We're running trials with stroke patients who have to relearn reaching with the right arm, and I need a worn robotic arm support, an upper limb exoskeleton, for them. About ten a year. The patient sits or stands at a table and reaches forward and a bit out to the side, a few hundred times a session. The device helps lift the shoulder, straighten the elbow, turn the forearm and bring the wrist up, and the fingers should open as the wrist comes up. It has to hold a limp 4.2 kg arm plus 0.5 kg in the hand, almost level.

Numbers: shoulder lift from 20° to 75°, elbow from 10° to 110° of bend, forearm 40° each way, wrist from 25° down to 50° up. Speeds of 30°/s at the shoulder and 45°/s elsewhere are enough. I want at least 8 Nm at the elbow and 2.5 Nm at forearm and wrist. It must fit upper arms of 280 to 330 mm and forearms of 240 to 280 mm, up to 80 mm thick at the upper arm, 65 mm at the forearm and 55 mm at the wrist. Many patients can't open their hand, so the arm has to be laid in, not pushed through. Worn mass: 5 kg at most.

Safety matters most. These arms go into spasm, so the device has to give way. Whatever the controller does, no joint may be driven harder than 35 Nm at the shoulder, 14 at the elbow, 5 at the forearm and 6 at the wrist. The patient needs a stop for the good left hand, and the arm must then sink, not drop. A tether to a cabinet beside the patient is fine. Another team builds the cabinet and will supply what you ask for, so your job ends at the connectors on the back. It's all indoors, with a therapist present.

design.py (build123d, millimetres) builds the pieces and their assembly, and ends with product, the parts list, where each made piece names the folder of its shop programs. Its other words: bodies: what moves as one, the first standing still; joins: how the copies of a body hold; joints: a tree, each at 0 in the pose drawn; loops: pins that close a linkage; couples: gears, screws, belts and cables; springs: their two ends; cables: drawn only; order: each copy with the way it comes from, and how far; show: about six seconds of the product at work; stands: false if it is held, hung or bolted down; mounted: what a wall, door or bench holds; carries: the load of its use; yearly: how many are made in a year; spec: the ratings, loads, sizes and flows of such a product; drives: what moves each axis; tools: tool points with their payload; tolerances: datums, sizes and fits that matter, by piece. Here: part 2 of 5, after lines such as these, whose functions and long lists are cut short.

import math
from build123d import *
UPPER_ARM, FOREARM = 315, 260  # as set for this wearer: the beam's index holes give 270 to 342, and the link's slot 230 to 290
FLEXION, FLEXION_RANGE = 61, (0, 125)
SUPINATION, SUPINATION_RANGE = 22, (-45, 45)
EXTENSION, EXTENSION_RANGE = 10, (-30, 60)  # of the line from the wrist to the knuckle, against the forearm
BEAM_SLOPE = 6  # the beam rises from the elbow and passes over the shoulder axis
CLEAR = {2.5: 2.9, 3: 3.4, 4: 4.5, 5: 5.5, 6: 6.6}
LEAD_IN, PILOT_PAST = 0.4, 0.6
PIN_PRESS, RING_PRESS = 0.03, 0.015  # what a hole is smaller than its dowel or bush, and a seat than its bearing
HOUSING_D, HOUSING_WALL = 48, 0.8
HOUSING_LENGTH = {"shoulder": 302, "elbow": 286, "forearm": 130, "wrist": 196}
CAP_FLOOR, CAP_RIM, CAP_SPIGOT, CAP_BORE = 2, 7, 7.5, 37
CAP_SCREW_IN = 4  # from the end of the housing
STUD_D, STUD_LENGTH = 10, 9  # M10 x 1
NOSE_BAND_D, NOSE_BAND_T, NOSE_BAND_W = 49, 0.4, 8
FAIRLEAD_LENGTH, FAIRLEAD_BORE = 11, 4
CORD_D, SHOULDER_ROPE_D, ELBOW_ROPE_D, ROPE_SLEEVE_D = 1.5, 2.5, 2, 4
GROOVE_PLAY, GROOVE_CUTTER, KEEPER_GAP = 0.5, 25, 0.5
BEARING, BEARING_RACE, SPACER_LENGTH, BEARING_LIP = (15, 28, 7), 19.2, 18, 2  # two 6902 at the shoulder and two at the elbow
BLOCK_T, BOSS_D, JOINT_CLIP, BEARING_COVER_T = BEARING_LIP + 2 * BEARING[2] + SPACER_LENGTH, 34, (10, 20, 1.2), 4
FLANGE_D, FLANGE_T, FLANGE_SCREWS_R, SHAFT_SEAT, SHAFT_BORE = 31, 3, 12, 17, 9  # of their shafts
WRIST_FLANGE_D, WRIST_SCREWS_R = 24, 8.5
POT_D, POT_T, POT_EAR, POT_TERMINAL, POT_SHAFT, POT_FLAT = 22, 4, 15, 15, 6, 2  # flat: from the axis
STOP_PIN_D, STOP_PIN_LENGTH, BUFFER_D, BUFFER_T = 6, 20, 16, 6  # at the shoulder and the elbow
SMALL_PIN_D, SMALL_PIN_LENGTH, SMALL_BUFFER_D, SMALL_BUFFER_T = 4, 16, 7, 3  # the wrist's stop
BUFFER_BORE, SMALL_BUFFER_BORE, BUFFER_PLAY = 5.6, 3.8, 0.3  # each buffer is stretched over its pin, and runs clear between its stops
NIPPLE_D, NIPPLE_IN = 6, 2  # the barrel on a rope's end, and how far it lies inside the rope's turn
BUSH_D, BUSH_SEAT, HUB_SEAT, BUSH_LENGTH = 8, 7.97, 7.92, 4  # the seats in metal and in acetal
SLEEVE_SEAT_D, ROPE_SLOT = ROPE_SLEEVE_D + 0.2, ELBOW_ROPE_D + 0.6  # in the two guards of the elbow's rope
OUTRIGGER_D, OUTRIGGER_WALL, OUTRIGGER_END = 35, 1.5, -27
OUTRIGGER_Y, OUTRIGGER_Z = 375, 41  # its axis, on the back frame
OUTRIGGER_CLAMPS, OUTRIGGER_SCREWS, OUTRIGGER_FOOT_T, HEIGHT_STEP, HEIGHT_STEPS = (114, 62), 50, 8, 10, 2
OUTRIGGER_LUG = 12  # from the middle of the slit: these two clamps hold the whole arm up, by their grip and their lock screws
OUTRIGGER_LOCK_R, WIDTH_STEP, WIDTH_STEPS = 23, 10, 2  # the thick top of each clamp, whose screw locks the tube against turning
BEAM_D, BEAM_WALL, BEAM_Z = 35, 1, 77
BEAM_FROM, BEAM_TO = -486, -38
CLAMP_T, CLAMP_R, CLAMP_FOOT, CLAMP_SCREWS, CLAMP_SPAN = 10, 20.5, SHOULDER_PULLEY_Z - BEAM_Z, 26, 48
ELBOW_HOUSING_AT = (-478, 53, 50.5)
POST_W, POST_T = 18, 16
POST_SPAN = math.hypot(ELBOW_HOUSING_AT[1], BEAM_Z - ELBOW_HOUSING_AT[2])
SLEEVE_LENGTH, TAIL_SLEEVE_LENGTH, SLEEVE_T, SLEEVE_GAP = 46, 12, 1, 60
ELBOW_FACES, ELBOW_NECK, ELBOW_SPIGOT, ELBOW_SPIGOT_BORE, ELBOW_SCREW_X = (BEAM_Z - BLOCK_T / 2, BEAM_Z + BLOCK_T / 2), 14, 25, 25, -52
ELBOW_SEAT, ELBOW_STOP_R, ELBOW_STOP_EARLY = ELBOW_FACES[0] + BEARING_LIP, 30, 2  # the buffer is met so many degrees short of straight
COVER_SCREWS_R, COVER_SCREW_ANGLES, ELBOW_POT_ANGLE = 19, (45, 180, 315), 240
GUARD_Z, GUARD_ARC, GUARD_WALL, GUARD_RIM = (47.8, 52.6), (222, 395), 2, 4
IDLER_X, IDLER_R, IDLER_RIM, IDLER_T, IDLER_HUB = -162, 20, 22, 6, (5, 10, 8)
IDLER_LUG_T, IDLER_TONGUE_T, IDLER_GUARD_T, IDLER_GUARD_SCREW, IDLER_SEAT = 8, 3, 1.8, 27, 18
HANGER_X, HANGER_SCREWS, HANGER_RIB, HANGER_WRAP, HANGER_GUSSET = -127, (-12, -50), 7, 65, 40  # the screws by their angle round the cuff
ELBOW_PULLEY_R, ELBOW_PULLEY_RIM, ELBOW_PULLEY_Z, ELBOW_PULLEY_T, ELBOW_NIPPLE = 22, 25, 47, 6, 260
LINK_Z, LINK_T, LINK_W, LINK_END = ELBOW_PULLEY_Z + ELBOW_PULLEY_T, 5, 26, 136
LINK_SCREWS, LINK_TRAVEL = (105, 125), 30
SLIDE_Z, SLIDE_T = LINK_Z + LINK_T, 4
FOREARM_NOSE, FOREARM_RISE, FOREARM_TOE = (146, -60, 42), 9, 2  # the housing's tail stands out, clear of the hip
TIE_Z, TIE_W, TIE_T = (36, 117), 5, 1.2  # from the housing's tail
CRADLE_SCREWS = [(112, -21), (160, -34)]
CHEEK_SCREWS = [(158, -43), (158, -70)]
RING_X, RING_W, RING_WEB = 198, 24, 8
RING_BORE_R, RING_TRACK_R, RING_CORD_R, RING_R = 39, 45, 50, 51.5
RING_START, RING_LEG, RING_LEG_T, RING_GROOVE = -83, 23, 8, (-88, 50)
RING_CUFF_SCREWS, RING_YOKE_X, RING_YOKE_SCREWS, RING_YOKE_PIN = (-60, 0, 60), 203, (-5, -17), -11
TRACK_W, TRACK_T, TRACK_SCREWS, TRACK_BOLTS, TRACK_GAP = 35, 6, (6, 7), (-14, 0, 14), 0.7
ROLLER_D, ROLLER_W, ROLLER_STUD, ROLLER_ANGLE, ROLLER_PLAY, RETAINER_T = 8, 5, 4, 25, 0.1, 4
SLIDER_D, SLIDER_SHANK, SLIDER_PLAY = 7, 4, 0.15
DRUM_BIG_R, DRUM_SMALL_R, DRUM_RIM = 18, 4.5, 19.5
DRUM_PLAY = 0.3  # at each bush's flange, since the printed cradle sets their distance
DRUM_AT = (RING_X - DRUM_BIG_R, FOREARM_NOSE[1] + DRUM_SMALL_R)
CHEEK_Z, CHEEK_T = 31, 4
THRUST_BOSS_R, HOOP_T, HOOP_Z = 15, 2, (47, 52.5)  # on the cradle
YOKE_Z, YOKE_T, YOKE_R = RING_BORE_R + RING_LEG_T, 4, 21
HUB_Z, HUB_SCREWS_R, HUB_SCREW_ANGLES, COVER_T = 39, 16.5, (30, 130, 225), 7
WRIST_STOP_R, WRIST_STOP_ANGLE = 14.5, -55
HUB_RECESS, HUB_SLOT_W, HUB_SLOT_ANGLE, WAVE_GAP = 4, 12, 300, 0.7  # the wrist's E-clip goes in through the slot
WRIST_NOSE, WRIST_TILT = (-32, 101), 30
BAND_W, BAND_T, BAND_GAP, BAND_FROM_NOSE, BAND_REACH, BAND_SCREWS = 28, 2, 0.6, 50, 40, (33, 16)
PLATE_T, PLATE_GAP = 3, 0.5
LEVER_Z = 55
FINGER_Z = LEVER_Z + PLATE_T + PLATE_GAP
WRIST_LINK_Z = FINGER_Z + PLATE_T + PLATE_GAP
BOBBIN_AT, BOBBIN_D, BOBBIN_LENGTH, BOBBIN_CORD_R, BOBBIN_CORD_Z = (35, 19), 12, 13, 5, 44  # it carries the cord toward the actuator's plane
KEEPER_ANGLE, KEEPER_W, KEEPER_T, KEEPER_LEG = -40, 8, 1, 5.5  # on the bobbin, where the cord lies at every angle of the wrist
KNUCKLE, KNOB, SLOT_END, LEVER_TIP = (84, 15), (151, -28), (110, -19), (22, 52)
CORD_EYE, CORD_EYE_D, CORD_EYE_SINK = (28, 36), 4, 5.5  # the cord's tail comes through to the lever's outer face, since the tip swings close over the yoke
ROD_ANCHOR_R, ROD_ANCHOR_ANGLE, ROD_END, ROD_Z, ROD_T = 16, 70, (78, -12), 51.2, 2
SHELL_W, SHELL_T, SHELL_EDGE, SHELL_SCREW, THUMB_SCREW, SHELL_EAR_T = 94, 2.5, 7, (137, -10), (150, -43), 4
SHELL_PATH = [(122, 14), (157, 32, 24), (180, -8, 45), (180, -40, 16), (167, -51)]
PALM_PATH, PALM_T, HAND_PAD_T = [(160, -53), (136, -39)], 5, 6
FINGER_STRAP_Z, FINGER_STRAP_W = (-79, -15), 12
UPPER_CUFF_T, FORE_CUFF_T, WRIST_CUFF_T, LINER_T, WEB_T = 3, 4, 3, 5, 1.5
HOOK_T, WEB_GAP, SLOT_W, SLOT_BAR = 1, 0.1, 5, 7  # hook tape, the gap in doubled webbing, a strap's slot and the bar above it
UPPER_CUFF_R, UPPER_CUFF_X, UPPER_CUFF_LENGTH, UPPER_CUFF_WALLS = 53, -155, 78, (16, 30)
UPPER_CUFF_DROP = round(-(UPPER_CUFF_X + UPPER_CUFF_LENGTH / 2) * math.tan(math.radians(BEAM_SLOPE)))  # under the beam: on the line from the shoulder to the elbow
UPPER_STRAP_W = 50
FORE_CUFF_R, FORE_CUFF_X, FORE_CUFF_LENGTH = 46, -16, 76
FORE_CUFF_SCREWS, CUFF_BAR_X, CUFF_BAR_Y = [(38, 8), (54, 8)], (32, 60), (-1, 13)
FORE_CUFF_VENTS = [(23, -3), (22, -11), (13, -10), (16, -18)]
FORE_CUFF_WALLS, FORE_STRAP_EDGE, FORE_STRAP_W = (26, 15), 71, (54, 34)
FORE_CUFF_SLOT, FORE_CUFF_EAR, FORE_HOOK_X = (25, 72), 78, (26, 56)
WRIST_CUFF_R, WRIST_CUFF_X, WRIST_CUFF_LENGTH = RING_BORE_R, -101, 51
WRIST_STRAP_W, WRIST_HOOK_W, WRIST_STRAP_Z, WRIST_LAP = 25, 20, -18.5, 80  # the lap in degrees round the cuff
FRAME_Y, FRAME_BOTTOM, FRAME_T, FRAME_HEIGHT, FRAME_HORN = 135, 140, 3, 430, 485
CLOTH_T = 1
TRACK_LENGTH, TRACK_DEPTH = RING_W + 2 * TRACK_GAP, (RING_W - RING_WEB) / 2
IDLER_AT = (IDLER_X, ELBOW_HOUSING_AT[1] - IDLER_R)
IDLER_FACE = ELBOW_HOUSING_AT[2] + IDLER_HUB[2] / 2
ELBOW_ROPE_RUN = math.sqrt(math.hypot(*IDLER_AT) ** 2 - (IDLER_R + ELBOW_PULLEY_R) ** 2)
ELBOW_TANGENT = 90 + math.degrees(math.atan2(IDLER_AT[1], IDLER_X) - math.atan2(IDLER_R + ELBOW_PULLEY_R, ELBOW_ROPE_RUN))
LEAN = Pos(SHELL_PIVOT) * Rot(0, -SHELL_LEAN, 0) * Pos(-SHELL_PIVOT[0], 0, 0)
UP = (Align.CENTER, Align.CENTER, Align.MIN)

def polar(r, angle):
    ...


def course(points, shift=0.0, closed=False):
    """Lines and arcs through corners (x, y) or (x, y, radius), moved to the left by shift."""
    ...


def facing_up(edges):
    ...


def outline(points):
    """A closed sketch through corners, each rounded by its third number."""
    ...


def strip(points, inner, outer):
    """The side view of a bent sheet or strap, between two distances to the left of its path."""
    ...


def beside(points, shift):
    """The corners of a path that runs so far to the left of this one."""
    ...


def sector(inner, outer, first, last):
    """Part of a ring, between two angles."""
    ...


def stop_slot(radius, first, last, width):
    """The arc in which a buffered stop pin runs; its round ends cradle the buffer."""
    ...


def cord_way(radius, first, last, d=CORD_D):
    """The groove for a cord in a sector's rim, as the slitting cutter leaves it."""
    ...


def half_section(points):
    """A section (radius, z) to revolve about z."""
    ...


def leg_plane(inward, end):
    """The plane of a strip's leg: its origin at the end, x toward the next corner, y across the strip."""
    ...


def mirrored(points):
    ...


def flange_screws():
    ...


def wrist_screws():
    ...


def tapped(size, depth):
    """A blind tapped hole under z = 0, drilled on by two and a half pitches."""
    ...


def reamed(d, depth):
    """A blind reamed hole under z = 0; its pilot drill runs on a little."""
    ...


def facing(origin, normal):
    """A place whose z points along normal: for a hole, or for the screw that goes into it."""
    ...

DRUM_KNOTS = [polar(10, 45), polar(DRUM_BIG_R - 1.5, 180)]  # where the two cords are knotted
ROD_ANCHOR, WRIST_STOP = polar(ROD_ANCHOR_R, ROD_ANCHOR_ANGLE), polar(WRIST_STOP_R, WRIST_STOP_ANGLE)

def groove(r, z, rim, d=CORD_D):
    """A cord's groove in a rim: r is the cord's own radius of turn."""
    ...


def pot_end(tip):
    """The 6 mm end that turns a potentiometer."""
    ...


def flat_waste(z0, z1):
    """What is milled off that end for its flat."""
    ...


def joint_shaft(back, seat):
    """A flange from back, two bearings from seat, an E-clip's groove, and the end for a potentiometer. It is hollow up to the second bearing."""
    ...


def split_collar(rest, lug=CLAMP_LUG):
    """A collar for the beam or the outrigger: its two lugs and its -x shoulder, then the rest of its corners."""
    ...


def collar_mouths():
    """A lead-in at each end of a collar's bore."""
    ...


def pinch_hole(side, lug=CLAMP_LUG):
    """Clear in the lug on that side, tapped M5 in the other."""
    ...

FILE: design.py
def make_beam_clamp():
    w = CLAMP_SCREWS / 2 + 4.5
    with BuildPart() as part:
        extrude(split_collar([(-CLAMP_R, -CLAMP_R, 20), (8, -CLAMP_R, 20), (CLAMP_FOOT, -w, 1.5), (CLAMP_FOOT, w, 1.5)]), CLAMP_T / 2, both=True)
        add([collar_mouths(), pinch_hole(1)], mode=Mode.SUBTRACT)
        with Locations(*(facing((CLAMP_FOOT, y * CLAMP_SCREWS / 2, 0), (1, 0, 0)) for y in (-1, 1))):
            add(tapped(4, 7.5), mode=Mode.SUBTRACT)
        with Locations(facing((CLAMP_FOOT, 0, 0), (1, 0, 0))):
            Hole(4 / 2, CLAMP_FOOT)  # for the index screw
    return part.part


def make_outrigger_clamp():
    """Its tapped foot lies on the back frame, whose rows of holes set the height."""
    foot, w = FRAME_T - OUTRIGGER_Z, OUTRIGGER_SCREWS / 2 + 5
    half = [(-CLAMP_R, -10, 20), (-14, -18, 6), (-14, foot + OUTRIGGER_FOOT_T, 4), (-w, foot + OUTRIGGER_FOOT_T, 1), (-w, foot, 1)]
    with BuildPart() as part:
        extrude(split_collar([*half, *mirrored(half)[:-1], (OUTRIGGER_LOCK_R, -10, 14), (OUTRIGGER_LOCK_R, 11, 14)], OUTRIGGER_LUG), CLAMP_T / 2, both=True)
        add([collar_mouths(), pinch_hole(1, OUTRIGGER_LUG)], mode=Mode.SUBTRACT)
        with Locations((0, foot + 10)):
            Hole(13 / 2)
        with Locations(*(facing((x * OUTRIGGER_SCREWS / 2, foot, 0), (0, -1, 0)) for x in (-1, 1))):
            Hole(5 / 2, OUTRIGGER_FOOT_T)
        with Locations(facing((OUTRIGGER_LOCK_R, 0, 0), (1, 0, 0))):
            Hole(5 / 2, OUTRIGGER_LOCK_R - OUTRIGGER_D / 2 + 1)  # for the lock screw
    return part.part


def round_the_cuff(r, angle):
    """A point in the hanger's plane."""
    return tuple(Vector(-BEAM_Z, -UPPER_CUFF_DROP) + Vector(*polar(r, angle)))[:2]


def make_cuff_hanger():
    """Its rib reaches under the cuff, and carries the arm's weight."""
    low, back = -UPPER_CUFF_DROP, UPPER_CUFF_R + HANGER_RIB
    gusset = round_the_cuff(back, -HANGER_GUSSET)
    root = gusset[0] - (CLAMP_R + gusset[1]) * math.tan(math.radians(HANGER_GUSSET))
    with BuildPart() as part:
        with BuildSketch() as side:
            add(split_collar([(-CLAMP_R, low, 3.2), round_the_cuff(UPPER_CUFF_R, 0), round_the_cuff(back - 2, -HANGER_GUSSET / 2), gusset, (root, -CLAMP_R, 8), (CLAMP_R, -CLAMP_R, 20), (CLAMP_R, 11, 20)]))
            with Locations(round_the_cuff(0, 0)):
                add(sector(UPPER_CUFF_R, back, -HANGER_WRAP, 0))
            fillet(side.vertices().sort_by(Axis.Y)[:2], 3)
        extrude(amount=CLAMP_T / 2, both=True)
        add([collar_mouths(), pinch_hole(1)], mode=Mode.SUBTRACT)
        upper, lower = (facing((*round_the_cuff(UPPER_CUFF_R - 0.1, a), 0), (*polar(-1, a), 0)) for a in HANGER_SCREWS)
        with Locations(upper):
            add(tapped(4, 7), mode=Mode.SUBTRACT)
        with Locations(lower):
            Hole(4 / 2, HANGER_RIB + 1)
    return part.part


def make_idler_collar():
    """Its lug reaches out from the beam and carries the elbow's idler; its tongue holds the idler's guard."""
    face, axle, screw = IDLER_FACE - BEAM_Z, -IDLER_AT[1], -IDLER_AT[1] - IDLER_GUARD_SCREW
    lug, tongue = face + IDLER_LUG_T, face + IDLER_TONGUE_T
    with BuildPart() as part:
        extrude(split_collar([(face, -4, 20), (face, screw - 4, 1), (tongue, screw - 4, 1), (tongue, axle - 11, 4), (lug, axle - 6, 2), (lug, -CLAMP_R - 3, 4), (-6, -CLAMP_R, 6), (CLAMP_R, -CLAMP_R, 20), (CLAMP_R, 11, 20)]), CLAMP_T / 2, both=True)
        add([collar_mouths(), pinch_hole(1)], mode=Mode.SUBTRACT)
        for d, y in ((5, axle), (3.2, screw)):
            with Locations(facing((face, y, 0), (-1, 0, 0))):
                Hole(d / 2, IDLER_LUG_T + 1)
    return part.part


def make_actuator_post():
    """x runs from the beam's axis to that of the housing."""
    with BuildPart() as part:
        with BuildSketch():
            with Locations((POST_SPAN / 2 - 3.5, 0)):
                Rectangle(21, POST_W)
            Circle(BEAM_D / 2, mode=Mode.SUBTRACT)
            with Locations((POST_SPAN, 0)):
                Circle(HOUSING_D / 2, mode=Mode.SUBTRACT)
        extrude(amount=POST_T / 2, both=True)
        with Locations(facing((POST_SPAN / 2, 0, 0), (1, 0, 0))):
            Hole(CLEAR[4] / 2)
    return part.part


def housing_sleeve(length, proud):
    """A bright doubler round an end of the elbow's housing; z = 0 is that end, and the gap faces the post."""
    r = HOUSING_D / 2
    with BuildPart() as part:
        extrude(Plane.XY.offset(-length) * sector(r, r + SLEEVE_T, SLEEVE_GAP / 2 - 180, 180 - SLEEVE_GAP / 2), length + proud)
        with Locations(facing((r, 0, -CAP_SCREW_IN), (1, 0, 0))):
            Hole(CLEAR[4] / 2, 2)
    return part.part


def make_tail_sleeve():
    return housing_sleeve(TAIL_SLEEVE_LENGTH, 1)


def make_nose_sleeve():
    with BuildPart() as part:
        add(housing_sleeve(SLEEVE_LENGTH, 2))
        with Locations(*(facing((*polar(HOUSING_D / 2, a), z), (*polar(1, a), 0)) for row, z in enumerate((-14, -25, -36)) for a in range(-120 + 15 * (row % 2), 121, 30))):
            Hole(6 / 2, 2)
    return part.part


def cover_screws():
    return [polar(COVER_SCREWS_R, a) for a in COVER_SCREW_ANGLES]


def make_elbow_block():
    """It plugs the beam, whose wall four screws draw down on it, and seats two 6902 bearings in a bore 0.015 under 28. The origin is where the two axes cross."""
    r, spigot, rear, neck, half = BEAM_D / 2, BEAM_D / 2 - BEAM_WALL - 0.13, BEAM_TO - ELBOW_SPIGOT, ELBOW_NECK / 2, BLOCK_T / 2
    flank = [(BOSS_D / 2, BOSS_D / 2, 4), (-7, BOSS_D / 2, 16), (-19, neck, 8), (BEAM_TO + 3, neck, 5.5), (BEAM_TO + 3, r), (BEAM_TO, r)]
    with BuildPart() as part:
        extrude(outline([*flank, *((p[0], -p[1], *p[2:]) for p in reversed(flank))]), half, both=True)
        revolve(outline([(BEAM_TO, spigot), (rear + LEAD_IN, spigot), (rear, spigot - LEAD_IN), (rear, ELBOW_SPIGOT_BORE / 2), (BEAM_TO, ELBOW_SPIGOT_BORE / 2)]), Axis.X)
        Hole(BEARING[1] / 2 - 1.5)
        with Locations((0, 0, half)):
            CounterSinkHole((BEARING[1] - RING_PRESS) / 2, BEARING[1] / 2 + LEAD_IN, BLOCK_T - BEARING_LIP, 90)
            with Locations(*cover_screws()):
                add(tapped(3, 7), mode=Mode.SUBTRACT)
        with Locations(facing((-ELBOW_STOP_R, 0, -half), (0, 0, -1))):
            add(reamed(STOP_PIN_D - PIN_PRESS, STOP_PIN_LENGTH - ELBOW_FACES[0] + LINK_Z + 0.5), mode=Mode.SUBTRACT)
        with Locations(*(facing((ELBOW_SCREW_X, 0, 0), across) for across in ((0, 1, 0), (0, 0, 1)))):
            Hole(4 / 2)
    return part.part


def make_bearing_cover():
    """It shuts the elbow's outer rings in, and the potentiometer lies on it."""
    with BuildPart() as part:
        extrude(outline([(18, 18, 4.5), (-9, 18, 15), (-24, 5, 4), (-24, -5, 4), (-9, -18, 15), (18, -18, 4.5)]), BEARING_COVER_T)
        Hole(JOINT_CLIP[1] / 2 + 0.5)
        with Locations(*cover_screws()):
            Hole(CLEAR[3] / 2)
        with Locations(polar(POT_EAR, ELBOW_POT_ANGLE)):
            Hole(3 / 2)
    return part.part


def along_elbow_rope(back, aside=0):
    """A point in the beam's frame, so far back from where the rope meets the pulley."""
    return tuple(Vector(*polar(ELBOW_PULLEY_R + aside, ELBOW_TANGENT)) + Vector(*polar(back, ELBOW_TANGENT - 90)))[:2]


def rope_strip(first, last, inside, outside):
    """A rectangle along the elbow's rope."""
    return outline([along_elbow_rope(first, inside), along_elbow_rope(first, outside), along_elbow_rope(last, outside), along_elbow_rope(last, inside)])


SLEEVE_SEAT = 37  # back along the rope


def make_rope_guard():
    """Built in the beam's frame. Its rim keeps a slack rope on the elbow's pulley, and its saddle lies under the beam.
    The rope goes into its nose from the side, through a slot; the rope's sleeve is then pushed along into its seat."""
    (low, high), inner, rope = GUARD_Z, ELBOW_PULLEY_RIM + KEEPER_GAP, ELBOW_HOUSING_AT[2]
    under, first, last = BEAM_Z - BEAM_D / 2 - GUARD_WALL, ELBOW_SCREW_X - 7, BEAM_TO - 2
    back, nose = 9, (SLEEVE_SEAT - 2.5, SLEEVE_SEAT + 4)
    with BuildPart() as part:
        with BuildSketch(Plane.XY.offset(low)):
            add(sector(inner, inner + GUARD_RIM, *GUARD_ARC))
            add(outline([along_elbow_rope(*spot) for spot in ((0, 2), (0, inner + GUARD_RIM - ELBOW_PULLEY_R), (14, back), (nose[1], back), (nose[1], 2))]))
            Circle(inner, mode=Mode.SUBTRACT)
        extrude(amount=high - low)
        extrude(Plane.XY.offset(rope - 4) * rope_strip(*nose, -3.5, back), under - rope + 5)
        extrude(Plane.XY.offset(under) * outline([(first, -10, 2), (last - 4, -15, 2), (last, -15, 1), (last, 10, 2), (first, 10, 2)]), 5)
        with Locations(Pos(0, 0, BEAM_Z) * Rot(0, 90, 0)):
            Cylinder(BEAM_D / 2, -4 * first, mode=Mode.SUBTRACT)
        with Locations(Pos(last + 1, 0, BEAM_Z - BEAM_D / 2 - 0.5)):
            Box(10, BEAM_D, BEAM_D, align=(Align.MIN, Align.CENTER, Align.MIN), mode=Mode.SUBTRACT)
        with Locations(facing((*along_elbow_rope(SLEEVE_SEAT + 10), rope), (*polar(1, ELBOW_TANGENT - 90), 0))):
            Hole(SLEEVE_SEAT_D / 2, 10)
        extrude(Plane.XY.offset(rope) * rope_strip(nose[0] - 1, nose[1] + 1, -5, ROPE_SLOT / 2), ROPE_SLOT / 2, both=True, mode=Mode.SUBTRACT)
        with Locations((ELBOW_SCREW_X, 0, under + 5)):
            Hole(CLEAR[4] / 2, 5)
    return part.part


def make_idler_guard():
    """Built in the beam's frame. This cup shields the idler from the arm, keeps a slack rope on it, and stops the rope's sleeve. Its slots are open, so it goes on after the rope."""
    (x, y), rope, inner = IDLER_AT, ELBOW_HOUSING_AT[2], IDLER_RIM + KEEPER_GAP
    floor, seat = rope - IDLER_T / 2 - 0.8, ELBOW_ROPE_RUN - IDLER_SEAT
    with BuildPart() as part:
        with BuildSketch(Plane.XY.offset(floor - IDLER_GUARD_T)):
            with Locations(IDLER_AT):
                Circle(inner + IDLER_GUARD_T)
                with Locations((0, IDLER_GUARD_SCREW - 1)):
                    SlotCenterToCenter(2, 7, rotation=90)
            add(rope_strip(seat - 4, ELBOW_ROPE_RUN, -4, 4))
        extrude(amount=IDLER_FACE - floor + IDLER_GUARD_T)
        split(bisect_by=Plane.YZ.offset(x - IDLER_RIM + 1))
        with Locations((x, y, floor)):
            Cylinder(inner, IDLER_HUB[2], align=UP, mode=Mode.SUBTRACT)
            Hole(IDLER_HUB[1] / 2 + 0.2)
        with BuildSketch(Plane.XY.offset(rope - SLEEVE_SEAT_D / 2)):
            add(rope_strip(seat - 5, seat, -SLEEVE_SEAT_D / 2, SLEEVE_SEAT_D / 2))
            add(rope_strip(seat, ELBOW_ROPE_RUN, -ROPE_SLOT / 2, ROPE_SLOT / 2))
            with Locations((x, y + IDLER_R)):
                Rectangle(IDLER_RIM, ROPE_SLOT, align=(Align.MAX, Align.CENTER))
        extrude(amount=IDLER_HUB[2], mode=Mode.SUBTRACT)
        with Locations((x, y + IDLER_GUARD_SCREW, IDLER_FACE)):
            Hole(2.3 / 2)
    return part.part


# ================================================================ cuffs: the opening faces +y, and z runs along the limb
def trough(r, left, right):
    """The path round a cuff from the top of its -x wall to that of its +x wall; the inside is to the left."""
    return [(-r, left), (-r, -r, r), (r, -r, r), (r, right)]


def cuff_layer(r, left, right, inner, outer, width, corner):
    path = trough(r, left, right)
    with BuildPart() as part:
        extrude(strip(path, inner, outer), width / 2, both=True)
        fillet([e for e in part.edges().filter_by(Axis.X) if abs(e.center().Y - (right if e.center().X > 0 else left)) < 0.01], corner)
    return part.part


def arm_strap(path, width, t=WEB_T):
    with BuildPart() as part:
        extrude(strip(path, -t, 0), width / 2, both=True)
    return part.part


def looped(path, t, wall):
    """A strap's path, carried on from its last corner: through the slot in the cuff's -x wall, round the bar, and back along itself, where it is sewn."""
    x, low = path[-1][0], wall - SLOT_BAR - t / 2
    end, corner, last = beside([tuple((a + b) / 2 for a, b in zip(path[-3][:2], path[-2][:2])), path[-2], path[-1][:2]], WEB_GAP)
    meets = last[1] + (corner[1] - last[1]) * (x + t - last[0]) / (corner[0] - last[0])
    return [*path, (x, low, t / 2), (x + t, low, t / 2), (x + t, meets, 3 * WEB_T), corner, end]


def strap_slot(r, wall, first, last):
    """The slot for a strap, in the plane of the -x wall."""
    return Plane.YZ.offset(-r) * outline([(wall - SLOT_BAR - y, z, 1) for y, z in ((0, first), (0, last), (SLOT_W, last), (SLOT_W, first))])


def make_upper_cuff():
    """Its outer wall is low, so that the elbow's rope passes over it."""
    r, slot = UPPER_CUFF_R, UPPER_STRAP_W / 2 + 1
    with BuildPart() as part:
        add(cuff_layer(r, *UPPER_CUFF_WALLS, 0, UPPER_CUFF_T, UPPER_CUFF_LENGTH, 12))
        extrude(strap_slot(r, UPPER_CUFF_WALLS[0], -slot, slot), UPPER_CUFF_T, mode=Mode.SUBTRACT)
        with Locations(*(facing((*polar(r, 180 - a), HANGER_X - UPPER_CUFF_X - UPPER_CUFF_LENGTH / 2), (*polar(1, 180 - a), 0)) for a in HANGER_SCREWS)):
            Hole(CLEAR[4] / 2, UPPER_CUFF_T + 1)
    return part.part


def make_upper_liner():
    return cuff_layer(UPPER_CUFF_R, *(wall + 2 for wall in UPPER_CUFF_WALLS), UPPER_CUFF_T, UPPER_CUFF_T + LINER_T, UPPER_CUFF_LENGTH + 4, 14)


def make_upper_strap():
    """Loop tape. It closes on the hook tape round the cuff's inner half, and its free end hangs under the cuff."""
    r, out = UPPER_CUFF_R, UPPER_CUFF_R + HOOK_T
    return arm_strap(looped([(-14, -out - 50), (-6, -out, 4), (out, -out, out), (out, 42, 24), (22, 62, 30), (-18, 58, 30), (-r, 20, 8)], UPPER_CUFF_T, UPPER_CUFF_WALLS[0]), UPPER_STRAP_W)


def make_upper_hook_tape():
    r = UPPER_CUFF_R
    return arm_strap([(0, -r), (r, -r, r), (r, UPPER_CUFF_WALLS[1] - 2)], UPPER_STRAP_W, HOOK_T)


def along_forearm_cuff(*stations):
    """From the forearm's x to the cuff's z."""
    return [x - FORE_CUFF_X - FORE_CUFF_LENGTH / 2 for x in stations]


def make_forearm_cuff():
    """An ear on its outer wall makes room for the strap's slot."""
    r, wall, (root, ear) = FORE_CUFF_R, FORE_CUFF_WALLS[0], along_forearm_cuff(FORE_CUFF_SLOT[0], FORE_CUFF_EAR)
    with BuildPart() as part:
        add(cuff_layer(r, *FORE_CUFF_WALLS, 0, FORE_CUFF_T, FORE_CUFF_LENGTH, 12))
        extrude(Plane.YZ.offset(-r) * outline([(4, root), (4, ear, 6), (wall, ear, 6), (wall, root)]), FORE_CUFF_T)
        extrude(strap_slot(r, wall, *along_forearm_cuff(*FORE_CUFF_SLOT)), FORE_CUFF_T, mode=Mode.SUBTRACT)
        with Locations(*(facing((FORE_CUFF_T - r, y, *along_forearm_cuff(x)), (1, 0, 0)) for x, y in FORE_CUFF_SCREWS)):
            CounterSinkHole(CLEAR[3] / 2, 6.7 / 2, FORE_CUFF_T, 90)
        with Locations(*(facing((math.sqrt(r**2 - y**2), y, *along_forearm_cuff(x)), (math.sqrt(r**2 - y**2), y, 0)) for x, y in FORE_CUFF_VENTS)):
            Hole(3 / 2, FORE_CUFF_T + 1)
    return part.part


def make_forearm_liner():
    return cuff_layer(FORE_CUFF_R, 28, 27, FORE_CUFF_T, FORE_CUFF_T + LINER_T, FORE_CUFF_LENGTH + 30, 17)


def make_forearm_strap():
    """Loop tape. It is widest under the cuff, where it closes on the hook tape."""
    r, out, (low, high) = FORE_CUFF_R, FORE_CUFF_R + HOOK_T, FORE_STRAP_W
    with BuildPart() as part:
        add(arm_strap(looped([(0, -out), (out, -out, out), (out, 45, 30), (24, 88, 33), (-24, 88, 33), (-r, 45, 30)], FORE_CUFF_T, FORE_CUFF_WALLS[0]), 2 * low))
        extrude(Plane.YZ * outline([(-out - 2, -low), (90, -high), (90, 0), (-out - 2, 0)]), 2 * r, both=True, mode=Mode.INTERSECT)
    return part.part


def make_forearm_hook_tape():
    r = FORE_CUFF_R
    return arm_strap([(0, -r), (r, -r, r), (r, FORE_CUFF_WALLS[1] - 4)], FORE_HOOK_X[1] - FORE_HOOK_X[0], HOOK_T)


def make_wrist_cuff():
    r = WRIST_CUFF_R
    with BuildPart() as part:
        add(cuff_layer(r, 50, 44, 0, WRIST_CUFF_T, WRIST_CUFF_LENGTH, 8))
        with Locations(*(facing((*polar(r, 270 + a), RING_X - FOREARM - WRIST_CUFF_X - WRIST_CUFF_LENGTH / 2), (*polar(1, 270 + a), 0)) for a in RING_CUFF_SCREWS)):
            Hole(CLEAR[3] / 2, 4)
    return part.part


def make_wrist_liner():
    """Its flaps reach toward the hand, and past the shell on the thumb's side."""
    r, half = WRIST_CUFF_R - WRIST_CUFF_T, WRIST_CUFF_LENGTH / 2 + 7
    with BuildPart() as part:
        extrude(strip(trough(WRIST_CUFF_R, 5, 5), WRIST_CUFF_T, WRIST_CUFF_T + LINER_T), half, both=True)
        for x, flap in ((r - LINER_T, [(20, half + 6, 10), (45, half + 28, 3), (48, -half, 6)]), (-r, [(30, half + 3, 10), (48, half + 16, 3), (76, 14, 6), (56, 6, 6), (54, -half, 8)])):
            extrude(Plane.YZ.offset(x) * outline([(5, -half), (5, half), *flap]), LINER_T)
    return part.part


def wrist_lap(r):
    """The corner and the end of a path down the cuff's thumb side."""
    return [(-r, -r * math.tan(math.radians(WRIST_LAP / 2)), r), polar(r, 180 + WRIST_LAP)]


def make_wrist_strap():
    """Loop tape. It is glued round the little finger's half of the cuff, and closes on the hook tape round the thumb's."""
    r, out = WRIST_CUFF_R, WRIST_CUFF_R + HOOK_T
    return arm_strap([(0, -r), (r, -r, r), (r, 65, 22), (-out, 63, 6), *wrist_lap(out)], WRIST_STRAP_W)


def make_wrist_hook_tape():
    return arm_strap([(-WRIST_CUFF_R, 42), *wrist_lap(WRIST_CUFF_R)], WRIST_HOOK_W, HOOK_T)


# ================================================================ forearm
def make_elbow_shaft():
    """Its z is that of the forearm's frame."""
    with BuildPart() as part:
        add(joint_shaft(ELBOW_PULLEY_Z, ELBOW_SEAT))
        with Locations(*(facing((x, y, ELBOW_PULLEY_Z), (0, 0, -1)) for x, y in flange_screws())):
            CounterSinkHole(CLEAR[3] / 2, 6.7 / 2, FLANGE_T, 90)
    return part.part


def make_elbow_pulley():
    """The rope's barrel goes into its hole from the cuff's side, the rope through a slot in that flange."""
    rim, t, rope = ELBOW_PULLEY_RIM, ELBOW_PULLEY_T, ELBOW_HOUSING_AT[2] - ELBOW_PULLEY_Z
    with BuildPart() as part:
        revolve(half_section([(SHAFT_SEAT / 2, FLANGE_T), (FLANGE_D / 2 + 0.2, FLANGE_T), (FLANGE_D / 2 + 0.2, 0), (rim - LEAD_IN, 0), (rim, LEAD_IN), *groove(ELBOW_PULLEY_R, rope, rim, ELBOW_ROPE_D), (rim, t), (SHAFT_SEAT / 2, t)]), Axis.Z)
        with Locations(*flange_screws()):
            Hole(CLEAR[3] / 2)
        with Locations(Rot(0, 0, ELBOW_NIPPLE) * Pos(ELBOW_PULLEY_R - NIPPLE_IN, 0)):
            Hole(NIPPLE_D / 2 + 0.1)
            Box(10, 3, rope, align=(Align.MIN, Align.CENTER, Align.MIN), mode=Mode.SUBTRACT)
    return part.part


def make_forearm_link():
    """The stop's buffer runs round its head, from a horn behind to a heel in front."""
    head, straight, w = ELBOW_STOP_R + 6, 180 - BEAM_SLOPE, LINK_W / 2
    with BuildPart() as part:
        with BuildSketch():
            Circle(ELBOW_STOP_R - BUFFER_D / 2 - BUFFER_PLAY)
            add(outline([(0, -w), (LINK_END, -w, 8), (LINK_END, w, 8), (44, w, 15), polar(head + 1, straight - FLEXION_RANGE[1] - 8), (0, w)]))
            add(outline([(0, 0), polar(head, straight), (*polar(head + 1, straight + 34), 5), polar(20, straight + 80)]))
            add(stop_slot(ELBOW_STOP_R, straight - FLEXION_RANGE[1], straight - ELBOW_STOP_EARLY, BUFFER_D), mode=Mode.SUBTRACT)
        extrude(amount=LINK_T)
        Hole(SHAFT_SEAT / 2)
        for size, spots in ((3, flange_screws() + FORE_CUFF_SCREWS), (5, [(x, 0) for x in LINK_SCREWS])):
            with Locations(*spots):
                Hole(size / 2)
        with Locations((70, 0), (87, 0)):
            Hole(12 / 2)
    return part.part


def make_cuff_bar():
    """It stands between the link and the forearm's cuff, and backs the cuff's wall. Its x is that of the forearm's frame."""
    (first, last), (low, high) = CUFF_BAR_X, CUFF_BAR_Y
    with BuildPart() as part:
        with Locations(((first + last) / 2, 0)):
            Box(last - first, high - low, LINK_Z - FORE_CUFF_R)
        with Locations(*((x, y - (low + high) / 2) for x, y in FORE_CUFF_SCREWS)):
            Hole(CLEAR[3] / 2)
    return part.part


def track_screws():
    return [(RING_X + side * TRACK_SCREWS[0], side * TRACK_SCREWS[1]) for side in (-1, 1)]

def make_forearm_slide():
    """The outer half of the forearm: its slot sets the length, and its wing carries the cord drum."""
    first, last, w = LINK_SCREWS[0] - LINK_TRAVEL, LINK_SCREWS[1] + LINK_TRAVEL, LINK_W / 2
    (x, y), front = DRUM_AT, RING_X + TRACK_LENGTH / 2 + RETAINER_T
    with BuildPart() as part:
        with BuildSketch():
            add(outline([(first - 9, w, 10), (first - 9, -w, 10), (92, -w, 15), (106, -28, 12), (146, -28, 15), (x - 2, y - 13, 8), (x + 10, y - 4, 8), (front, -20, 15), (front, TRACK_W / 2, 5), (182, TRACK_W / 2, 20), (170, w, 20)]))
            with Locations(((first + last) / 2, 0)):
                SlotCenterToCenter(last - first, CLEAR[5], mode=Mode.SUBTRACT)
            with Locations((181, -31)):
                Circle(9, mode=Mode.SUBTRACT)
        extrude(amount=SLIDE_T)
        with Locations(*track_screws(), *CRADLE_SCREWS):
            Hole(CLEAR[4] / 2)
        with Locations(DRUM_AT):
            Hole(BUSH_SEAT / 2)
    return part.part


def tie_loop(grow):
    """The inside of a cable tie round the forearm's housing and the cradle's rib, which lies toward +x."""
    r, rib, reach = HOUSING_D / 2 + grow, 10 + grow, 17
    angle = math.degrees(math.acos((r - rib) / reach))
    near, far = [Vector(*polar(r, s * angle)) for s in (1, -1)], [Vector(reach, 0) + Vector(*polar(rib, s * angle)) for s in (1, -1)]
    return facing_up([Edge.make_three_point_arc(near[0], (-r, 0), near[1]), Edge.make_three_point_arc(far[0], (reach + rib, 0), far[1]), *(Edge.make_line(a, b) for a, b in zip(near, far))])


# The forearm's actuator, in the forearm's frame: its +x points toward the cradle.
FOREARM_ACTUATOR = Pos(FOREARM_NOSE) * Rot(0, 0, -FOREARM_TOE) * Rot(0, FOREARM_RISE, 0) * Plane.YZ.location * Pos(0, 0, -HOUSING_LENGTH["forearm"])
TIE_PLACES = [FOREARM_ACTUATOR * Pos(0, 0, z) * Rot(0, 0, turn) for z, turn in zip(TIE_Z, (-8, 5))]


def make_actuator_cradle():
    """Built in the forearm's frame. The housing lies in its spine, and its cap thrusts on a boss of the nose wall, two thirds of the way round the cord: the ties bear none of the pull.
    The hoop keeps a slack cord on the drum."""
    (_, y, z), length, wall = FOREARM_NOSE, HOUSING_LENGTH["forearm"], 150
    hoop, along = DRUM_RIM + KEEPER_GAP, Plane(FOREARM_ACTUATOR)
    with BuildPart() as part:
        extrude(along.offset(TIE_Z[0] - 6.5) * outline([(20, -8), (31, -8, 2), (31, 12, 2), (20, 12)]), length - TIE_Z[0] + 15.5)
        for x, side in CRADLE_SCREWS:
            extrude(Plane.XY.offset(48) * outline([(x - 7, -38), (x + 6, -38), (x + 6, side + 6, 5), (x - 7, side + 6, 5)]), SLIDE_Z - 48)
        with BuildSketch(Plane.YZ.offset(wall)):
            add(outline([(-76, CHEEK_Z + CHEEK_T), (-34, CHEEK_Z + CHEEK_T), (-28, 44), (-28, SLIDE_Z), (-68, SLIDE_Z, 6), (-76, 50, 6)]))
            add(outline([(y - 5.5, 30), (y + 5.5, 30), (y + 5.5, z + 6, 5), (y - 5.5, z + 6, 5)]), mode=Mode.SUBTRACT)
        extrude(amount=15)
        extrude(Pos(*DRUM_AT, HOOP_Z[0]) * sector(hoop, hoop + HOOP_T, 50, 350), HOOP_Z[1] - HOOP_Z[0])
        with Locations(FOREARM_ACTUATOR):
            Cylinder(HOUSING_D / 2, length, align=UP, mode=Mode.SUBTRACT)
            with Locations((0, 0, length - NOSE_BAND_W - 1)):
                Cylinder(HOUSING_D / 2 + 1, NOSE_BAND_W + CAP_RIM + 1.5, align=UP, mode=Mode.SUBTRACT)
            with Locations((0, 0, length + CAP_FLOOR)):
                Cylinder(THRUST_BOSS_R, CAP_RIM, align=UP)
                Cylinder(10, CAP_RIM + 0.5, align=UP, mode=Mode.SUBTRACT)
                Cylinder(STUD_D / 2 + 1, FAIRLEAD_LENGTH, align=UP, mode=Mode.SUBTRACT)
        split(bisect_by=Plane.XY.offset(SLIDE_Z), keep=Keep.BOTTOM)
        split(bisect_by=Plane.XY.offset(CHEEK_Z + CHEEK_T))
        with Locations(DRUM_AT):
            Cylinder(hoop, SLIDE_Z, align=UP, mode=Mode.SUBTRACT)
        for place in TIE_PLACES:
            extrude(place * (tie_loop(14) - tie_loop(0)), TIE_W / 2 + 0.5, both=True, mode=Mode.SUBTRACT)
        with Locations(*((*spot, SLIDE_Z) for spot in CRADLE_SCREWS)):
            Hole(5 / 2, 8)  # for M4 inserts
        with Locations(*((*spot, CHEEK_Z + CHEEK_T) for spot in CHEEK_SCREWS)):
            Hole(2.3 / 2, 11)
    return part.part


def drum_pot_screw():
    return DRUM_AT[0] - POT_EAR, DRUM_AT[1]


def make_drum_cheek():
    x, y = DRUM_AT
    with BuildPart() as part:
        extrude(outline([(153, -38, 4), (153, -75, 4), (166, -75, 10), (x + 8, y - 8, 6), (x + 8, y + 8, 6), (166, -38, 10)]), CHEEK_T)
        for d, spots in ((BUSH_SEAT, [DRUM_AT]), (3, [drum_pot_screw()]), (3.2, CHEEK_SCREWS), (6, [(168, -65), (168, -46)])):
            with Locations(*spots):
                Hole(d / 2)
    return part.part


def make_cord_drum():
    """The muscle unwinds the small drum, and the big one winds in the ring's cord. Its z is that of the forearm's frame."""
    r, low, high = POT_SHAFT / 2 - 0.02, CHEEK_Z + CHEEK_T + 1 + DRUM_PLAY, SLIDE_Z - 1 - DRUM_PLAY
    small, big, tip = DRUM_SMALL_R - CORD_D / 2, DRUM_RIM, CHEEK_Z - POT_T - 1
    with BuildPart() as part:
        revolve(half_section([(0, tip), (r - LEAD_IN, tip), (r, tip + LEAD_IN), (r, low), (8, low), (8, low + 1.9), (small, low + 1.9), (small, RING_CORD_R - 2.5), (big, RING_CORD_R - 2.5), *groove(DRUM_BIG_R, RING_CORD_R, big), (big, RING_CORD_R + 2.5), (5, RING_CORD_R + 2.5), (5, high), (r, high), (r, SLIDE_Z + SLIDE_T - 1 - LEAD_IN), (r - LEAD_IN, SLIDE_Z + SLIDE_T - 1), (0, SLIDE_Z + SLIDE_T - 1)]), Axis.Z)
        add(flat_waste(tip, CHEEK_Z + 0.5), mode=Mode.SUBTRACT)
        with Locations(*((*spot, RING_CORD_R) for spot in DRUM_KNOTS)):
            Hole(2.5 / 2, 3)
    return part.part


TRACK_BOLT_Z = SLIDE_Z - TRACK_T / 2
ROLLERS = [polar(RING_TRACK_R, 90 + side * ROLLER_ANGLE) for side in (-1, 1)]  # on each retaining plate


def make_track_bar():
    """It lies along x between the two retaining plates, and keeps a slack cord in the ring's groove."""
    with BuildPart() as part:
        Box(TRACK_LENGTH, TRACK_W, TRACK_T)
        with Locations(*((x - RING_X, y) for x, y in track_screws())):
            Hole(4 / 2)
        with Locations(*(facing((side * TRACK_LENGTH / 2, y, 0), (side, 0, 0)) for side in (-1, 1) for y in TRACK_BOLTS)):
            add(tapped(3, 9), mode=Mode.SUBTRACT)
    return part.part


def make_track_slider():
    """A peg between two rollers: its tip takes the small thrust along the forearm, on the floor of the ring's track. z = 0 lies on the plate."""
    tip, r, shank = SLIDER_PLAY - TRACK_GAP - TRACK_DEPTH, SLIDER_D / 2, SLIDER_SHANK / 2 + 0.04
    with BuildPart() as part:
        revolve(half_section([(0, tip), (r - LEAD_IN, tip), (r, tip + LEAD_IN), (r, 0), (shank, 0), (shank, RETAINER_T - LEAD_IN), (shank - LEAD_IN, RETAINER_T), (0, RETAINER_T)]), Axis.Z)
    return part.part


def make_retaining_plate():
    """Seen along the forearm. It carries two of the ring's four rollers."""
    (x, y), top = ROLLERS[0], TRACK_W / 2 + 2
    half = [(x + 7.5, y + 1, 4), (top, SLIDE_Z, 3)]
    with BuildPart() as part:
        with BuildSketch():
            add(outline([(0, 0), *half, *mirrored(half)]))
            Circle(RING_BORE_R + WEB_T, mode=Mode.SUBTRACT)
        extrude(amount=RETAINER_T)
        for d, spots in ((ROLLER_STUD, ROLLERS), (SLIDER_SHANK, [(0, RING_TRACK_R)]), (CLEAR[3], [(y, TRACK_BOLT_Z) for y in TRACK_BOLTS])):
            with Locations(*spots):
                Hole(d / 2)
    return part.part


def ring_track():
    """The groove in each face in which two rollers run; its ends stop the travel."""
    first, last = SUPINATION_RANGE
    return stop_slot(RING_TRACK_R, first - ROLLER_ANGLE, last + ROLLER_ANGLE, ROLLER_D + ROLLER_PLAY)


RING_END = facing((*polar(RING_TRACK_R, RING_START), 0), (*polar(1, RING_START - 90), 0))  # the cord is clamped under a washer here, where it is also taken up


def make_forearm_ring():
    """The open ring that turns the forearm: x is the back of the hand, y the little finger."""
    width = CORD_D + GROOVE_PLAY
    with BuildPart() as part:
        with BuildSketch():
            add(sector(RING_BORE_R, RING_R, RING_START, 90))
            add(outline([(0, RING_BORE_R), (0, YOKE_Z), (-RING_LEG, YOKE_Z, 2), (-RING_LEG, RING_BORE_R, 2)]))
            add(outline([(-1, YOKE_Z), (4, YOKE_Z, 6.5), (11, RING_R + 2), (-1, RING_R + 2)]), mode=Mode.SUBTRACT)
        extrude(amount=RING_W / 2, both=True)
        for way in (1, -1):
            extrude(Plane.XY.offset(way * RING_WEB / 2) * ring_track(), way * RING_W, mode=Mode.SUBTRACT)
        extrude(cord_way(RING_CORD_R, *RING_GROOVE), width / 2, both=True, mode=Mode.SUBTRACT)
        with Locations(*(facing((*polar(RING_TRACK_R, a), 0), (*polar(1, a), 0)) for a in RING_CUFF_SCREWS)):
            Hole(3 / 2, 8)
        with Locations(RING_END):
            add(tapped(4, 8.5), mode=Mode.SUBTRACT)
        for d, spots in ((4, RING_YOKE_SCREWS), (3 - PIN_PRESS, [RING_YOKE_PIN])):
            with Locations(*(facing((x, YOKE_Z, RING_YOKE_X - RING_X), (0, 1, 0)) for x in spots)):
                Hole(d / 2, RING_LEG_T)
    return part.part


# ================================================================ wrist and hand
def along_wrist_housing(back, inward):
    """A point so far behind the nose of the wrist's housing, and so far from its axis toward the arm."""
    return tuple(Vector(*WRIST_NOSE) + Vector(*polar(back, 180 - WRIST_TILT)) + Vector(*polar(inward, 270 - WRIST_TILT)))[:2]


def band_screws():
    return [along_wrist_housing(BAND_FROM_NOSE + s * BAND_SCREWS[1] / 2, BAND_SCREWS[0]) for s in (-1, 1)]


def hub_screws():
    return [polar(HUB_SCREWS_R, a) for a in HUB_SCREW_ANGLES]


def make_wrist_yoke():
    """It stands on the ring's leg, carries the wrist's hub, and holds the actuator out on its arm."""
    ring, near, far = RING_YOKE_X - FOREARM, BAND_FROM_NOSE - BAND_W / 2, BAND_FROM_NOSE + BAND_W / 2
    with BuildPart() as part:
        with BuildSketch():
            add(outline([(YOKE_R, -YOKE_R, YOKE_R), (YOKE_R, YOKE_R, YOKE_R), (-25, YOKE_R, 12), (*along_wrist_housing(-14, 17), 18), (*along_wrist_housing(near - 2, 17), 3), (*along_wrist_housing(near - 2, 26), 1.5), (*along_wrist_housing(far, 26), 3), (*along_wrist_housing(far, BAND_REACH), 3), (*along_wrist_housing(near, BAND_REACH), 10),
                         (*along_wrist_housing(20, 35), 20), (-43, 67, 14), (-43, 0, 5), (ring - 5, 0, 3), (ring - 5, -RING_LEG, 4), (-28, -YOKE_R, 25)]))
            add(stop_slot(WRIST_STOP_R, WRIST_STOP_ANGLE + EXTENSION_RANGE[0] - EXTENSION, WRIST_STOP_ANGLE + EXTENSION_RANGE[1] - EXTENSION, SMALL_BUFFER_D + 0.4), mode=Mode.SUBTRACT)
        extrude(amount=YOKE_T)
        for d, spots in ((12.05, [(0, 0)]), (3, [*hub_screws(), ROD_ANCHOR, *band_screws()]), (CLEAR[4], [(ring, y) for y in RING_YOKE_SCREWS]), (3.1, [(ring, RING_YOKE_PIN)]), (9, [(-36, -8)])):
            with Locations(*spots):
                Hole(d / 2)
    return part.part


def make_wrist_band():
    """Two screws hold its long leg on the yoke, and their nuts draw its short leg up across a gap: +x is toward the arm, +y the yoke's side."""
    r = HOUSING_D / 2
    inner = r - YOKE_T - BAND_GAP
    with BuildPart() as part:
        extrude(strip([(BAND_REACH, r), (-r, r, r), (-r, -r, r), (r, -r, r), (r, inner, 2 * BAND_T), (BAND_REACH, inner)], -BAND_T, 0), BAND_W / 2, both=True)
        fillet(part.edges().filter_by(Axis.Y).group_by(Axis.X)[-1], 3)
        with Locations(*(facing((BAND_SCREWS[0], r, s * BAND_SCREWS[1] / 2), (0, 1, 0)) for s in (-1, 1))):
            Hole(CLEAR[3] / 2, 10)
    return part.part


def make_wrist_hub():
    """Its z is that of the hand's frame. The spigot passes through the yoke and holds the two bushes."""
    top = LEVER_Z - 1
    with BuildPart() as part:
        revolve(half_section([(HUB_SEAT / 2, HUB_Z + HUB_RECESS), (11.5, HUB_Z + HUB_RECESS), (11.5, HUB_Z), (YOKE_R, HUB_Z), (YOKE_R, YOKE_Z), (6, YOKE_Z), (6, top - LEAD_IN), (6 - LEAD_IN, top), (HUB_SEAT / 2, top)]), Axis.Z)
        with Locations(*hub_screws()):
            Hole(CLEAR[3] / 2)
        with Locations((0, POT_EAR)):
            Hole(3 / 2)
        with Locations(Rot(0, 0, HUB_SLOT_ANGLE) * Pos(0, 0, HUB_Z)):
            Box(2 * YOKE_R, HUB_SLOT_W, HUB_RECESS, align=(Align.MIN, Align.CENTER, Align.MIN), mode=Mode.SUBTRACT)
    return part.part


def make_sensor_cover():
    """It shields the wrist's potentiometer from the skin; z = 0 lies on the hub."""
    r = YOKE_R + 1.5
    with BuildPart() as part:
        revolve(half_section([(0, -COVER_T), (r, -COVER_T, 2.5), (r, 0), (r - 2, 0), (r - 2, 1.4 - COVER_T), (0, 1.4 - COVER_T)]), Axis.Z)
        with BuildSketch():
            with Locations(*hub_screws()):
                Circle(5)
        extrude(amount=1 - COVER_T)
        with Locations(*(facing((x, y, -COVER_T), (0, 0, -1)) for x, y in hub_screws())):
            CounterSinkHole(CLEAR[3] / 2, 6.7 / 2, COVER_T, 90)
        with Locations((-r, 0, 0)):
            Box(8, 9, 9, mode=Mode.SUBTRACT)
    return part.part


WRIST_CLIP_Z = HUB_Z + HUB_RECESS - 1 - WAVE_GAP  # the clip's face toward the bush; the wave washer between them takes up the stack's tolerance


def make_wrist_shaft():
    """Its z is that of the hand's frame, turned over: the flange lies on the wrist link at z = 0."""
    r, face = POT_SHAFT / 2 - 0.02, WRIST_LINK_Z + PLATE_T
    clip, tip = face - WRIST_CLIP_Z, face - HUB_Z + POT_T + 1
    with BuildPart() as part:
        revolve(half_section([(0, -2), (WRIST_FLANGE_D / 2 - LEAD_IN, -2), (WRIST_FLANGE_D / 2, LEAD_IN - 2), (WRIST_FLANGE_D / 2, 0), (r, 0), (r, clip - 0.05), (2.5, clip - 0.05), (2.5, clip + 0.7), (r, clip + 0.7), *pot_end(tip)]), Axis.Z)
        add(flat_waste(tip - POT_T - 1.3, tip), mode=Mode.SUBTRACT)
        with Locations(*wrist_screws()):
            Hole(CLEAR[2.5] / 2, 3)
    return part.part


def hand_plate(corners, holes):
    with BuildPart() as part:
        extrude(outline(corners), PLATE_T)
        for d, spots in holes:
            with Locations(*spots):
                Hole(d / 2)
    return part.part


def make_wrist_link():
    return hand_plate(
        [(-15, 14, 13), (-15, -17, 15), (20, -19, 30), (62, -13, 60), (94, -17, 8), (94, 25, 9), (75, 25, 9), (74, 9, 3), (22, 15, 40)],
        [(6, [(0, 0), KNUCKLE]), (CLEAR[2.5], wrist_screws()), (SMALL_PIN_D + 0.05, [WRIST_STOP]), (10, [(47, -1), (27, -1)]), (4.5, [(87, -9), (82, -2), (74, -3), (65, -3), (57, 3)]), (4, [(58, -7), (36, 7), (36, -9), (18, 8), (21, -12)])],
    )


def make_wrist_lever():
    with BuildPart() as part:
        add(hand_plate(
            [(-15, -17, 15), (21, -19, 8), (25, 2, 15), (48, 13, 30), (72, 5, 20), (93, 5, 8), (93, 25, 8), (75, 26, 20), (38, 36, 6), (24, 65, 8), (12, 56, 8), (6, 39, 30), (-15, 10, 13)],
            [(6, [(0, 0)]), (2.5, wrist_screws()), (5, [KNUCKLE]), (SMALL_PIN_D - PIN_PRESS, [WRIST_STOP]), (10, [(15, 30)]), (8, [(44, 23)]), (7, [(64, 18)]), (4, [LEVER_TIP, BOBBIN_AT, (31, 25), (54, 23), (24, 19)])],
        ))
        with Locations(facing((*CORD_EYE, 0), (0, 0, -1)), facing((*CORD_EYE, PLATE_T), (0, 0, 1))):
            CounterSinkHole(CORD_EYE_D / 2, CORD_EYE_SINK / 2, PLATE_T, 90)
    return part.part


def make_finger_link():
    with BuildPart() as part:
        add(hand_plate(
            [(174, -37, 3), (162, -58, 3), (102, -28, 100), (70, -19, 5), (76, 26, 8), (110, 17, 80), (150, -9, 60)],
            [(6.05, [KNUCKLE]), (4, [ROD_END]), (12, [(126, -8)]), (10, [(112, -3), (98, -3)]), (8, [(140, -14)]), (5.2, [(158, -46), (149, -42), (140, -38)]), (4.5, [(103, 10)]), (3, [(162, -35)])],
        ))
        with BuildSketch():
            SlotArc(Edge.make_line(KNOB, SLOT_END), CLEAR[4])
        extrude(amount=PLATE_T, mode=Mode.SUBTRACT)
    return part.part


def make_cord_bobbin():
    """It hangs from the lever, at z = 0. The wrist's cord goes round in its groove, and its tail is clamped under the tip screw's washer."""
    r = BOBBIN_D / 2
    with BuildPart() as part:
        revolve(half_section([(CLEAR[4] / 2, -BOBBIN_LENGTH), (r - LEAD_IN, -BOBBIN_LENGTH), (r, LEAD_IN - BOBBIN_LENGTH), *groove(BOBBIN_CORD_R, BOBBIN_CORD_Z - LEVER_Z, r), (r, 0), (CLEAR[4] / 2, 0)]), Axis.Z)
    return part.part


def make_cord_keeper():
    """The bobbin's screw holds it on the bobbin's end, at z = 0. Its leg shuts the groove, so that a slack cord can't drop off."""
    with BuildPart() as part:
        extrude(Plane.XZ * strip([(-BOBBIN_D / 2 + 1, 0), (BOBBIN_D / 2 + LEAD_IN, 0, KEEPER_T), (BOBBIN_D / 2 + LEAD_IN, KEEPER_LEG)], -KEEPER_T, 0), KEEPER_W / 2, both=True)
        fillet(part.edges().filter_by(Axis.Z).group_by(Axis.X)[0], 3)
        fillet(part.edges().filter_by(Axis.X).group_by(Axis.Z)[-1], 1.5)
        Hole(CLEAR[4] / 2)
    return part.part


def make_hub_spacer():
    with BuildPart() as part:
        with BuildSketch():
            Circle(WRIST_FLANGE_D / 2)
            Circle(6.3 / 2, mode=Mode.SUBTRACT)
            with Locations(*wrist_screws()):
                Circle(3 / 2, mode=Mode.SUBTRACT)
        extrude(amount=PLATE_T + 2 * PLATE_GAP)
    return part.part


def make_finger_rod():
    """It crosses from the back of the wrist to the palm side of the knuckle, so the fingers open as the wrist extends."""
    with BuildPart() as part:
        with BuildSketch():
            with Locations(ROD_ANCHOR, ROD_END):
                Circle(4.5)
            SlotArc(Edge.make_three_point_arc(ROD_ANCHOR, (44, 5), ROD_END), 5)
        extrude(amount=ROD_T)
        with Locations(ROD_ANCHOR, ROD_END):
            Hole(4.05 / 2)
    return part.part


def make_rod_post():
    """Pressed into the finger link, whose inner face is z = 0."""
    drop = FINGER_Z - ROD_Z - ROD_T - 0.2
    with BuildPart() as part:
        revolve(half_section([(0, -drop), (3.5, -drop), (3.5, 0), (2.015, 0), (2.015, PLATE_T - 0.3), (1.7, PLATE_T), (0, PLATE_T)]), Axis.Z)
        with Locations(facing((0, 0, -drop), (0, 0, -1))):
            add(tapped(3, 4), mode=Mode.SUBTRACT)
    return part.part


def run_on(points, first, last):
    """A path with its two ends carried on by so much."""
    ends = [Vector(*a[:2]) + (Vector(*a[:2]) - Vector(*b[:2])).normalized() * by for a, b, by in ((points[0], points[1], first), (points[-1], points[-2], last))]
    return [tuple(ends[0])[:2], *points[1:-1], tuple(ends[1])[:2]]


def shell_body(inset):
    """The hand shell's outer body less inset, closed across the palm side."""
    with BuildPart() as part:
        with BuildSketch(Plane.XY.offset(inset - SHELL_W)):
            edges = course(run_on(SHELL_PATH, 18, 18), -inset)
            add(facing_up([*edges, Edge.make_line(edges[-1] @ 1, edges[0] @ 0)]))
        extrude(amount=SHELL_W - 2 * inset)
        fillet([e for e in part.faces().filter_by(Plane.XY).edges() if e.length < 60], SHELL_EDGE - inset)
    return part.part


def make_hand_shell():
    """It arches over the fingers, with a window at their tips; an ear at each end is screwed to the cradle."""
    with BuildPart() as part:
        add(shell_body(0))
        add(shell_body(SHELL_T), mode=Mode.SUBTRACT)
        extrude(Plane.XY.offset(-SHELL_W - 1) * strip(SHELL_PATH, -5.5, 1), SHELL_W + 2, mode=Mode.INTERSECT)
        extrude(Plane.XY.offset(-SHELL_EAR_T) * outline([(124.5, 10), (146, 21), (148, 6, 10), (144, -17, 5), (129, -15, 5)]), SHELL_EAR_T)
        extrude(Plane.XY.offset(-SHELL_W - 0.5) * outline([(175.5, -20), (175.5, -38.5), (169, -45.5), (159, -46), (150, -47.5, 2), (144.5, -43, 2), (147, -36, 4)]), SHELL_EAR_T + 1)
        with BuildSketch(Plane.YZ.offset(155)):
            add(outline([(-70, -71), (-27, -71, 16), (-27, -23, 16), (-70, -23)]))
        extrude(amount=40, mode=Mode.SUBTRACT)
        with Locations(SHELL_SCREW):
            Hole(CLEAR[3] / 2, SHELL_EAR_T)
        with Locations((*THUMB_SCREW, -SHELL_W)):
            Hole(4 / 2, SHELL_EAR_T + 1)  # for an M3 insert
    return part.part


def make_hand_liner():
    with BuildPart() as part:
        extrude(Plane.XY.offset(SHELL_EDGE - SHELL_W) * strip(run_on(SHELL_PATH, 2, -2), -SHELL_T - HAND_PAD_T, -SHELL_T), SHELL_W - 2 * SHELL_EDGE)
    return part.part


def make_finger_cradle():
    """Built in the hand's frame: the plate under the fingers, and a cheek at each end."""
    thumb = LEAN * Pos(0, 0, -SHELL_W - 3)
    with BuildPart() as part:
        extrude(thumb * strip(PALM_PATH, 0, PALM_T), SHELL_W + 4)
        extrude(LEAN * outline([(129, -6, 5), (128, -37, 5), (158.4, -55.7), (165, -34, 6), (142, -2, 5)]), 20)
        split(bisect_by=Plane.XY.offset(FINGER_Z), keep=Keep.BOTTOM)
        extrude(thumb * Pos(0, 0, 2.5) * outline([(158, -56.5, 1), (158, -38, 8), (86, 0, 8), (62, -5, 2)]), -6.5)
        extrude(thumb * Plane.XZ * outline([(55, 0.3), (128, -4), (128, -6), (55, -6)]), 70, both=True, mode=Mode.SUBTRACT)  # the thumb's cheek thins toward its tip
        with Locations(Vector(*KNOB, FINGER_Z) + (Vector(*SLOT_END) - Vector(*KNOB)).normalized() * 13):
            Cylinder(2, PLATE_T - 0.5, align=UP)  # this peg runs in the link's slot, so that the cradle can't turn under its knob
        with Locations((*KNOB, FINGER_Z)):
            Hole(5 / 2, 10)  # for an M4 insert
        with Locations(LEAN * Pos(*SHELL_SCREW)):
            Hole(4 / 2, 6)  # for an M3 insert
        with Locations(LEAN * Pos(*THUMB_SCREW, -SHELL_W)):
            Hole(CLEAR[3] / 2, 8)
    return part.part


def make_palm_pad():
    with BuildPart() as part:
        with BuildSketch(leg_plane(*reversed(PALM_PATH))):
            add(outline([(5, 5 - SHELL_W, 3), (56, 6 - SHELL_W, 10), (66, -3, 6), (5, -3, 3)]))
        extrude(amount=HAND_PAD_T)
    return part.part


def make_finger_strap():
    """It ties the shell's tip to the plate under the fingers; its free end stands off the back."""
    back, tip = (Vector(*p[:2]) for p in SHELL_PATH[1:3])
    tab, under = back + (tip - back) * 0.45, course(PALM_PATH, PALM_T)[0]
    corner = Axis(SHELL_PATH[3][:2], Vector(*SHELL_PATH[4]) - Vector(*SHELL_PATH[3][:2])).intersect(Axis(under))
    with BuildPart() as part:
        extrude(strip([(tab.X + 7, tab.Y + 12), (tab.X, tab.Y, 3), *SHELL_PATH[2:4], (corner.X, corner.Y, 1), tuple(under @ 1)[:2]], 0, CLOTH_T), FINGER_STRAP_W / 2, both=True)
    return part.part


# ================================================================ back frame
def outrigger_screws(steps=(0,)):
    return [(x, OUTRIGGER_Y + side * OUTRIGGER_SCREWS / 2 + k * HEIGHT_STEP) for x in OUTRIGGER_CLAMPS for side in (-1, 1) for k in steps]
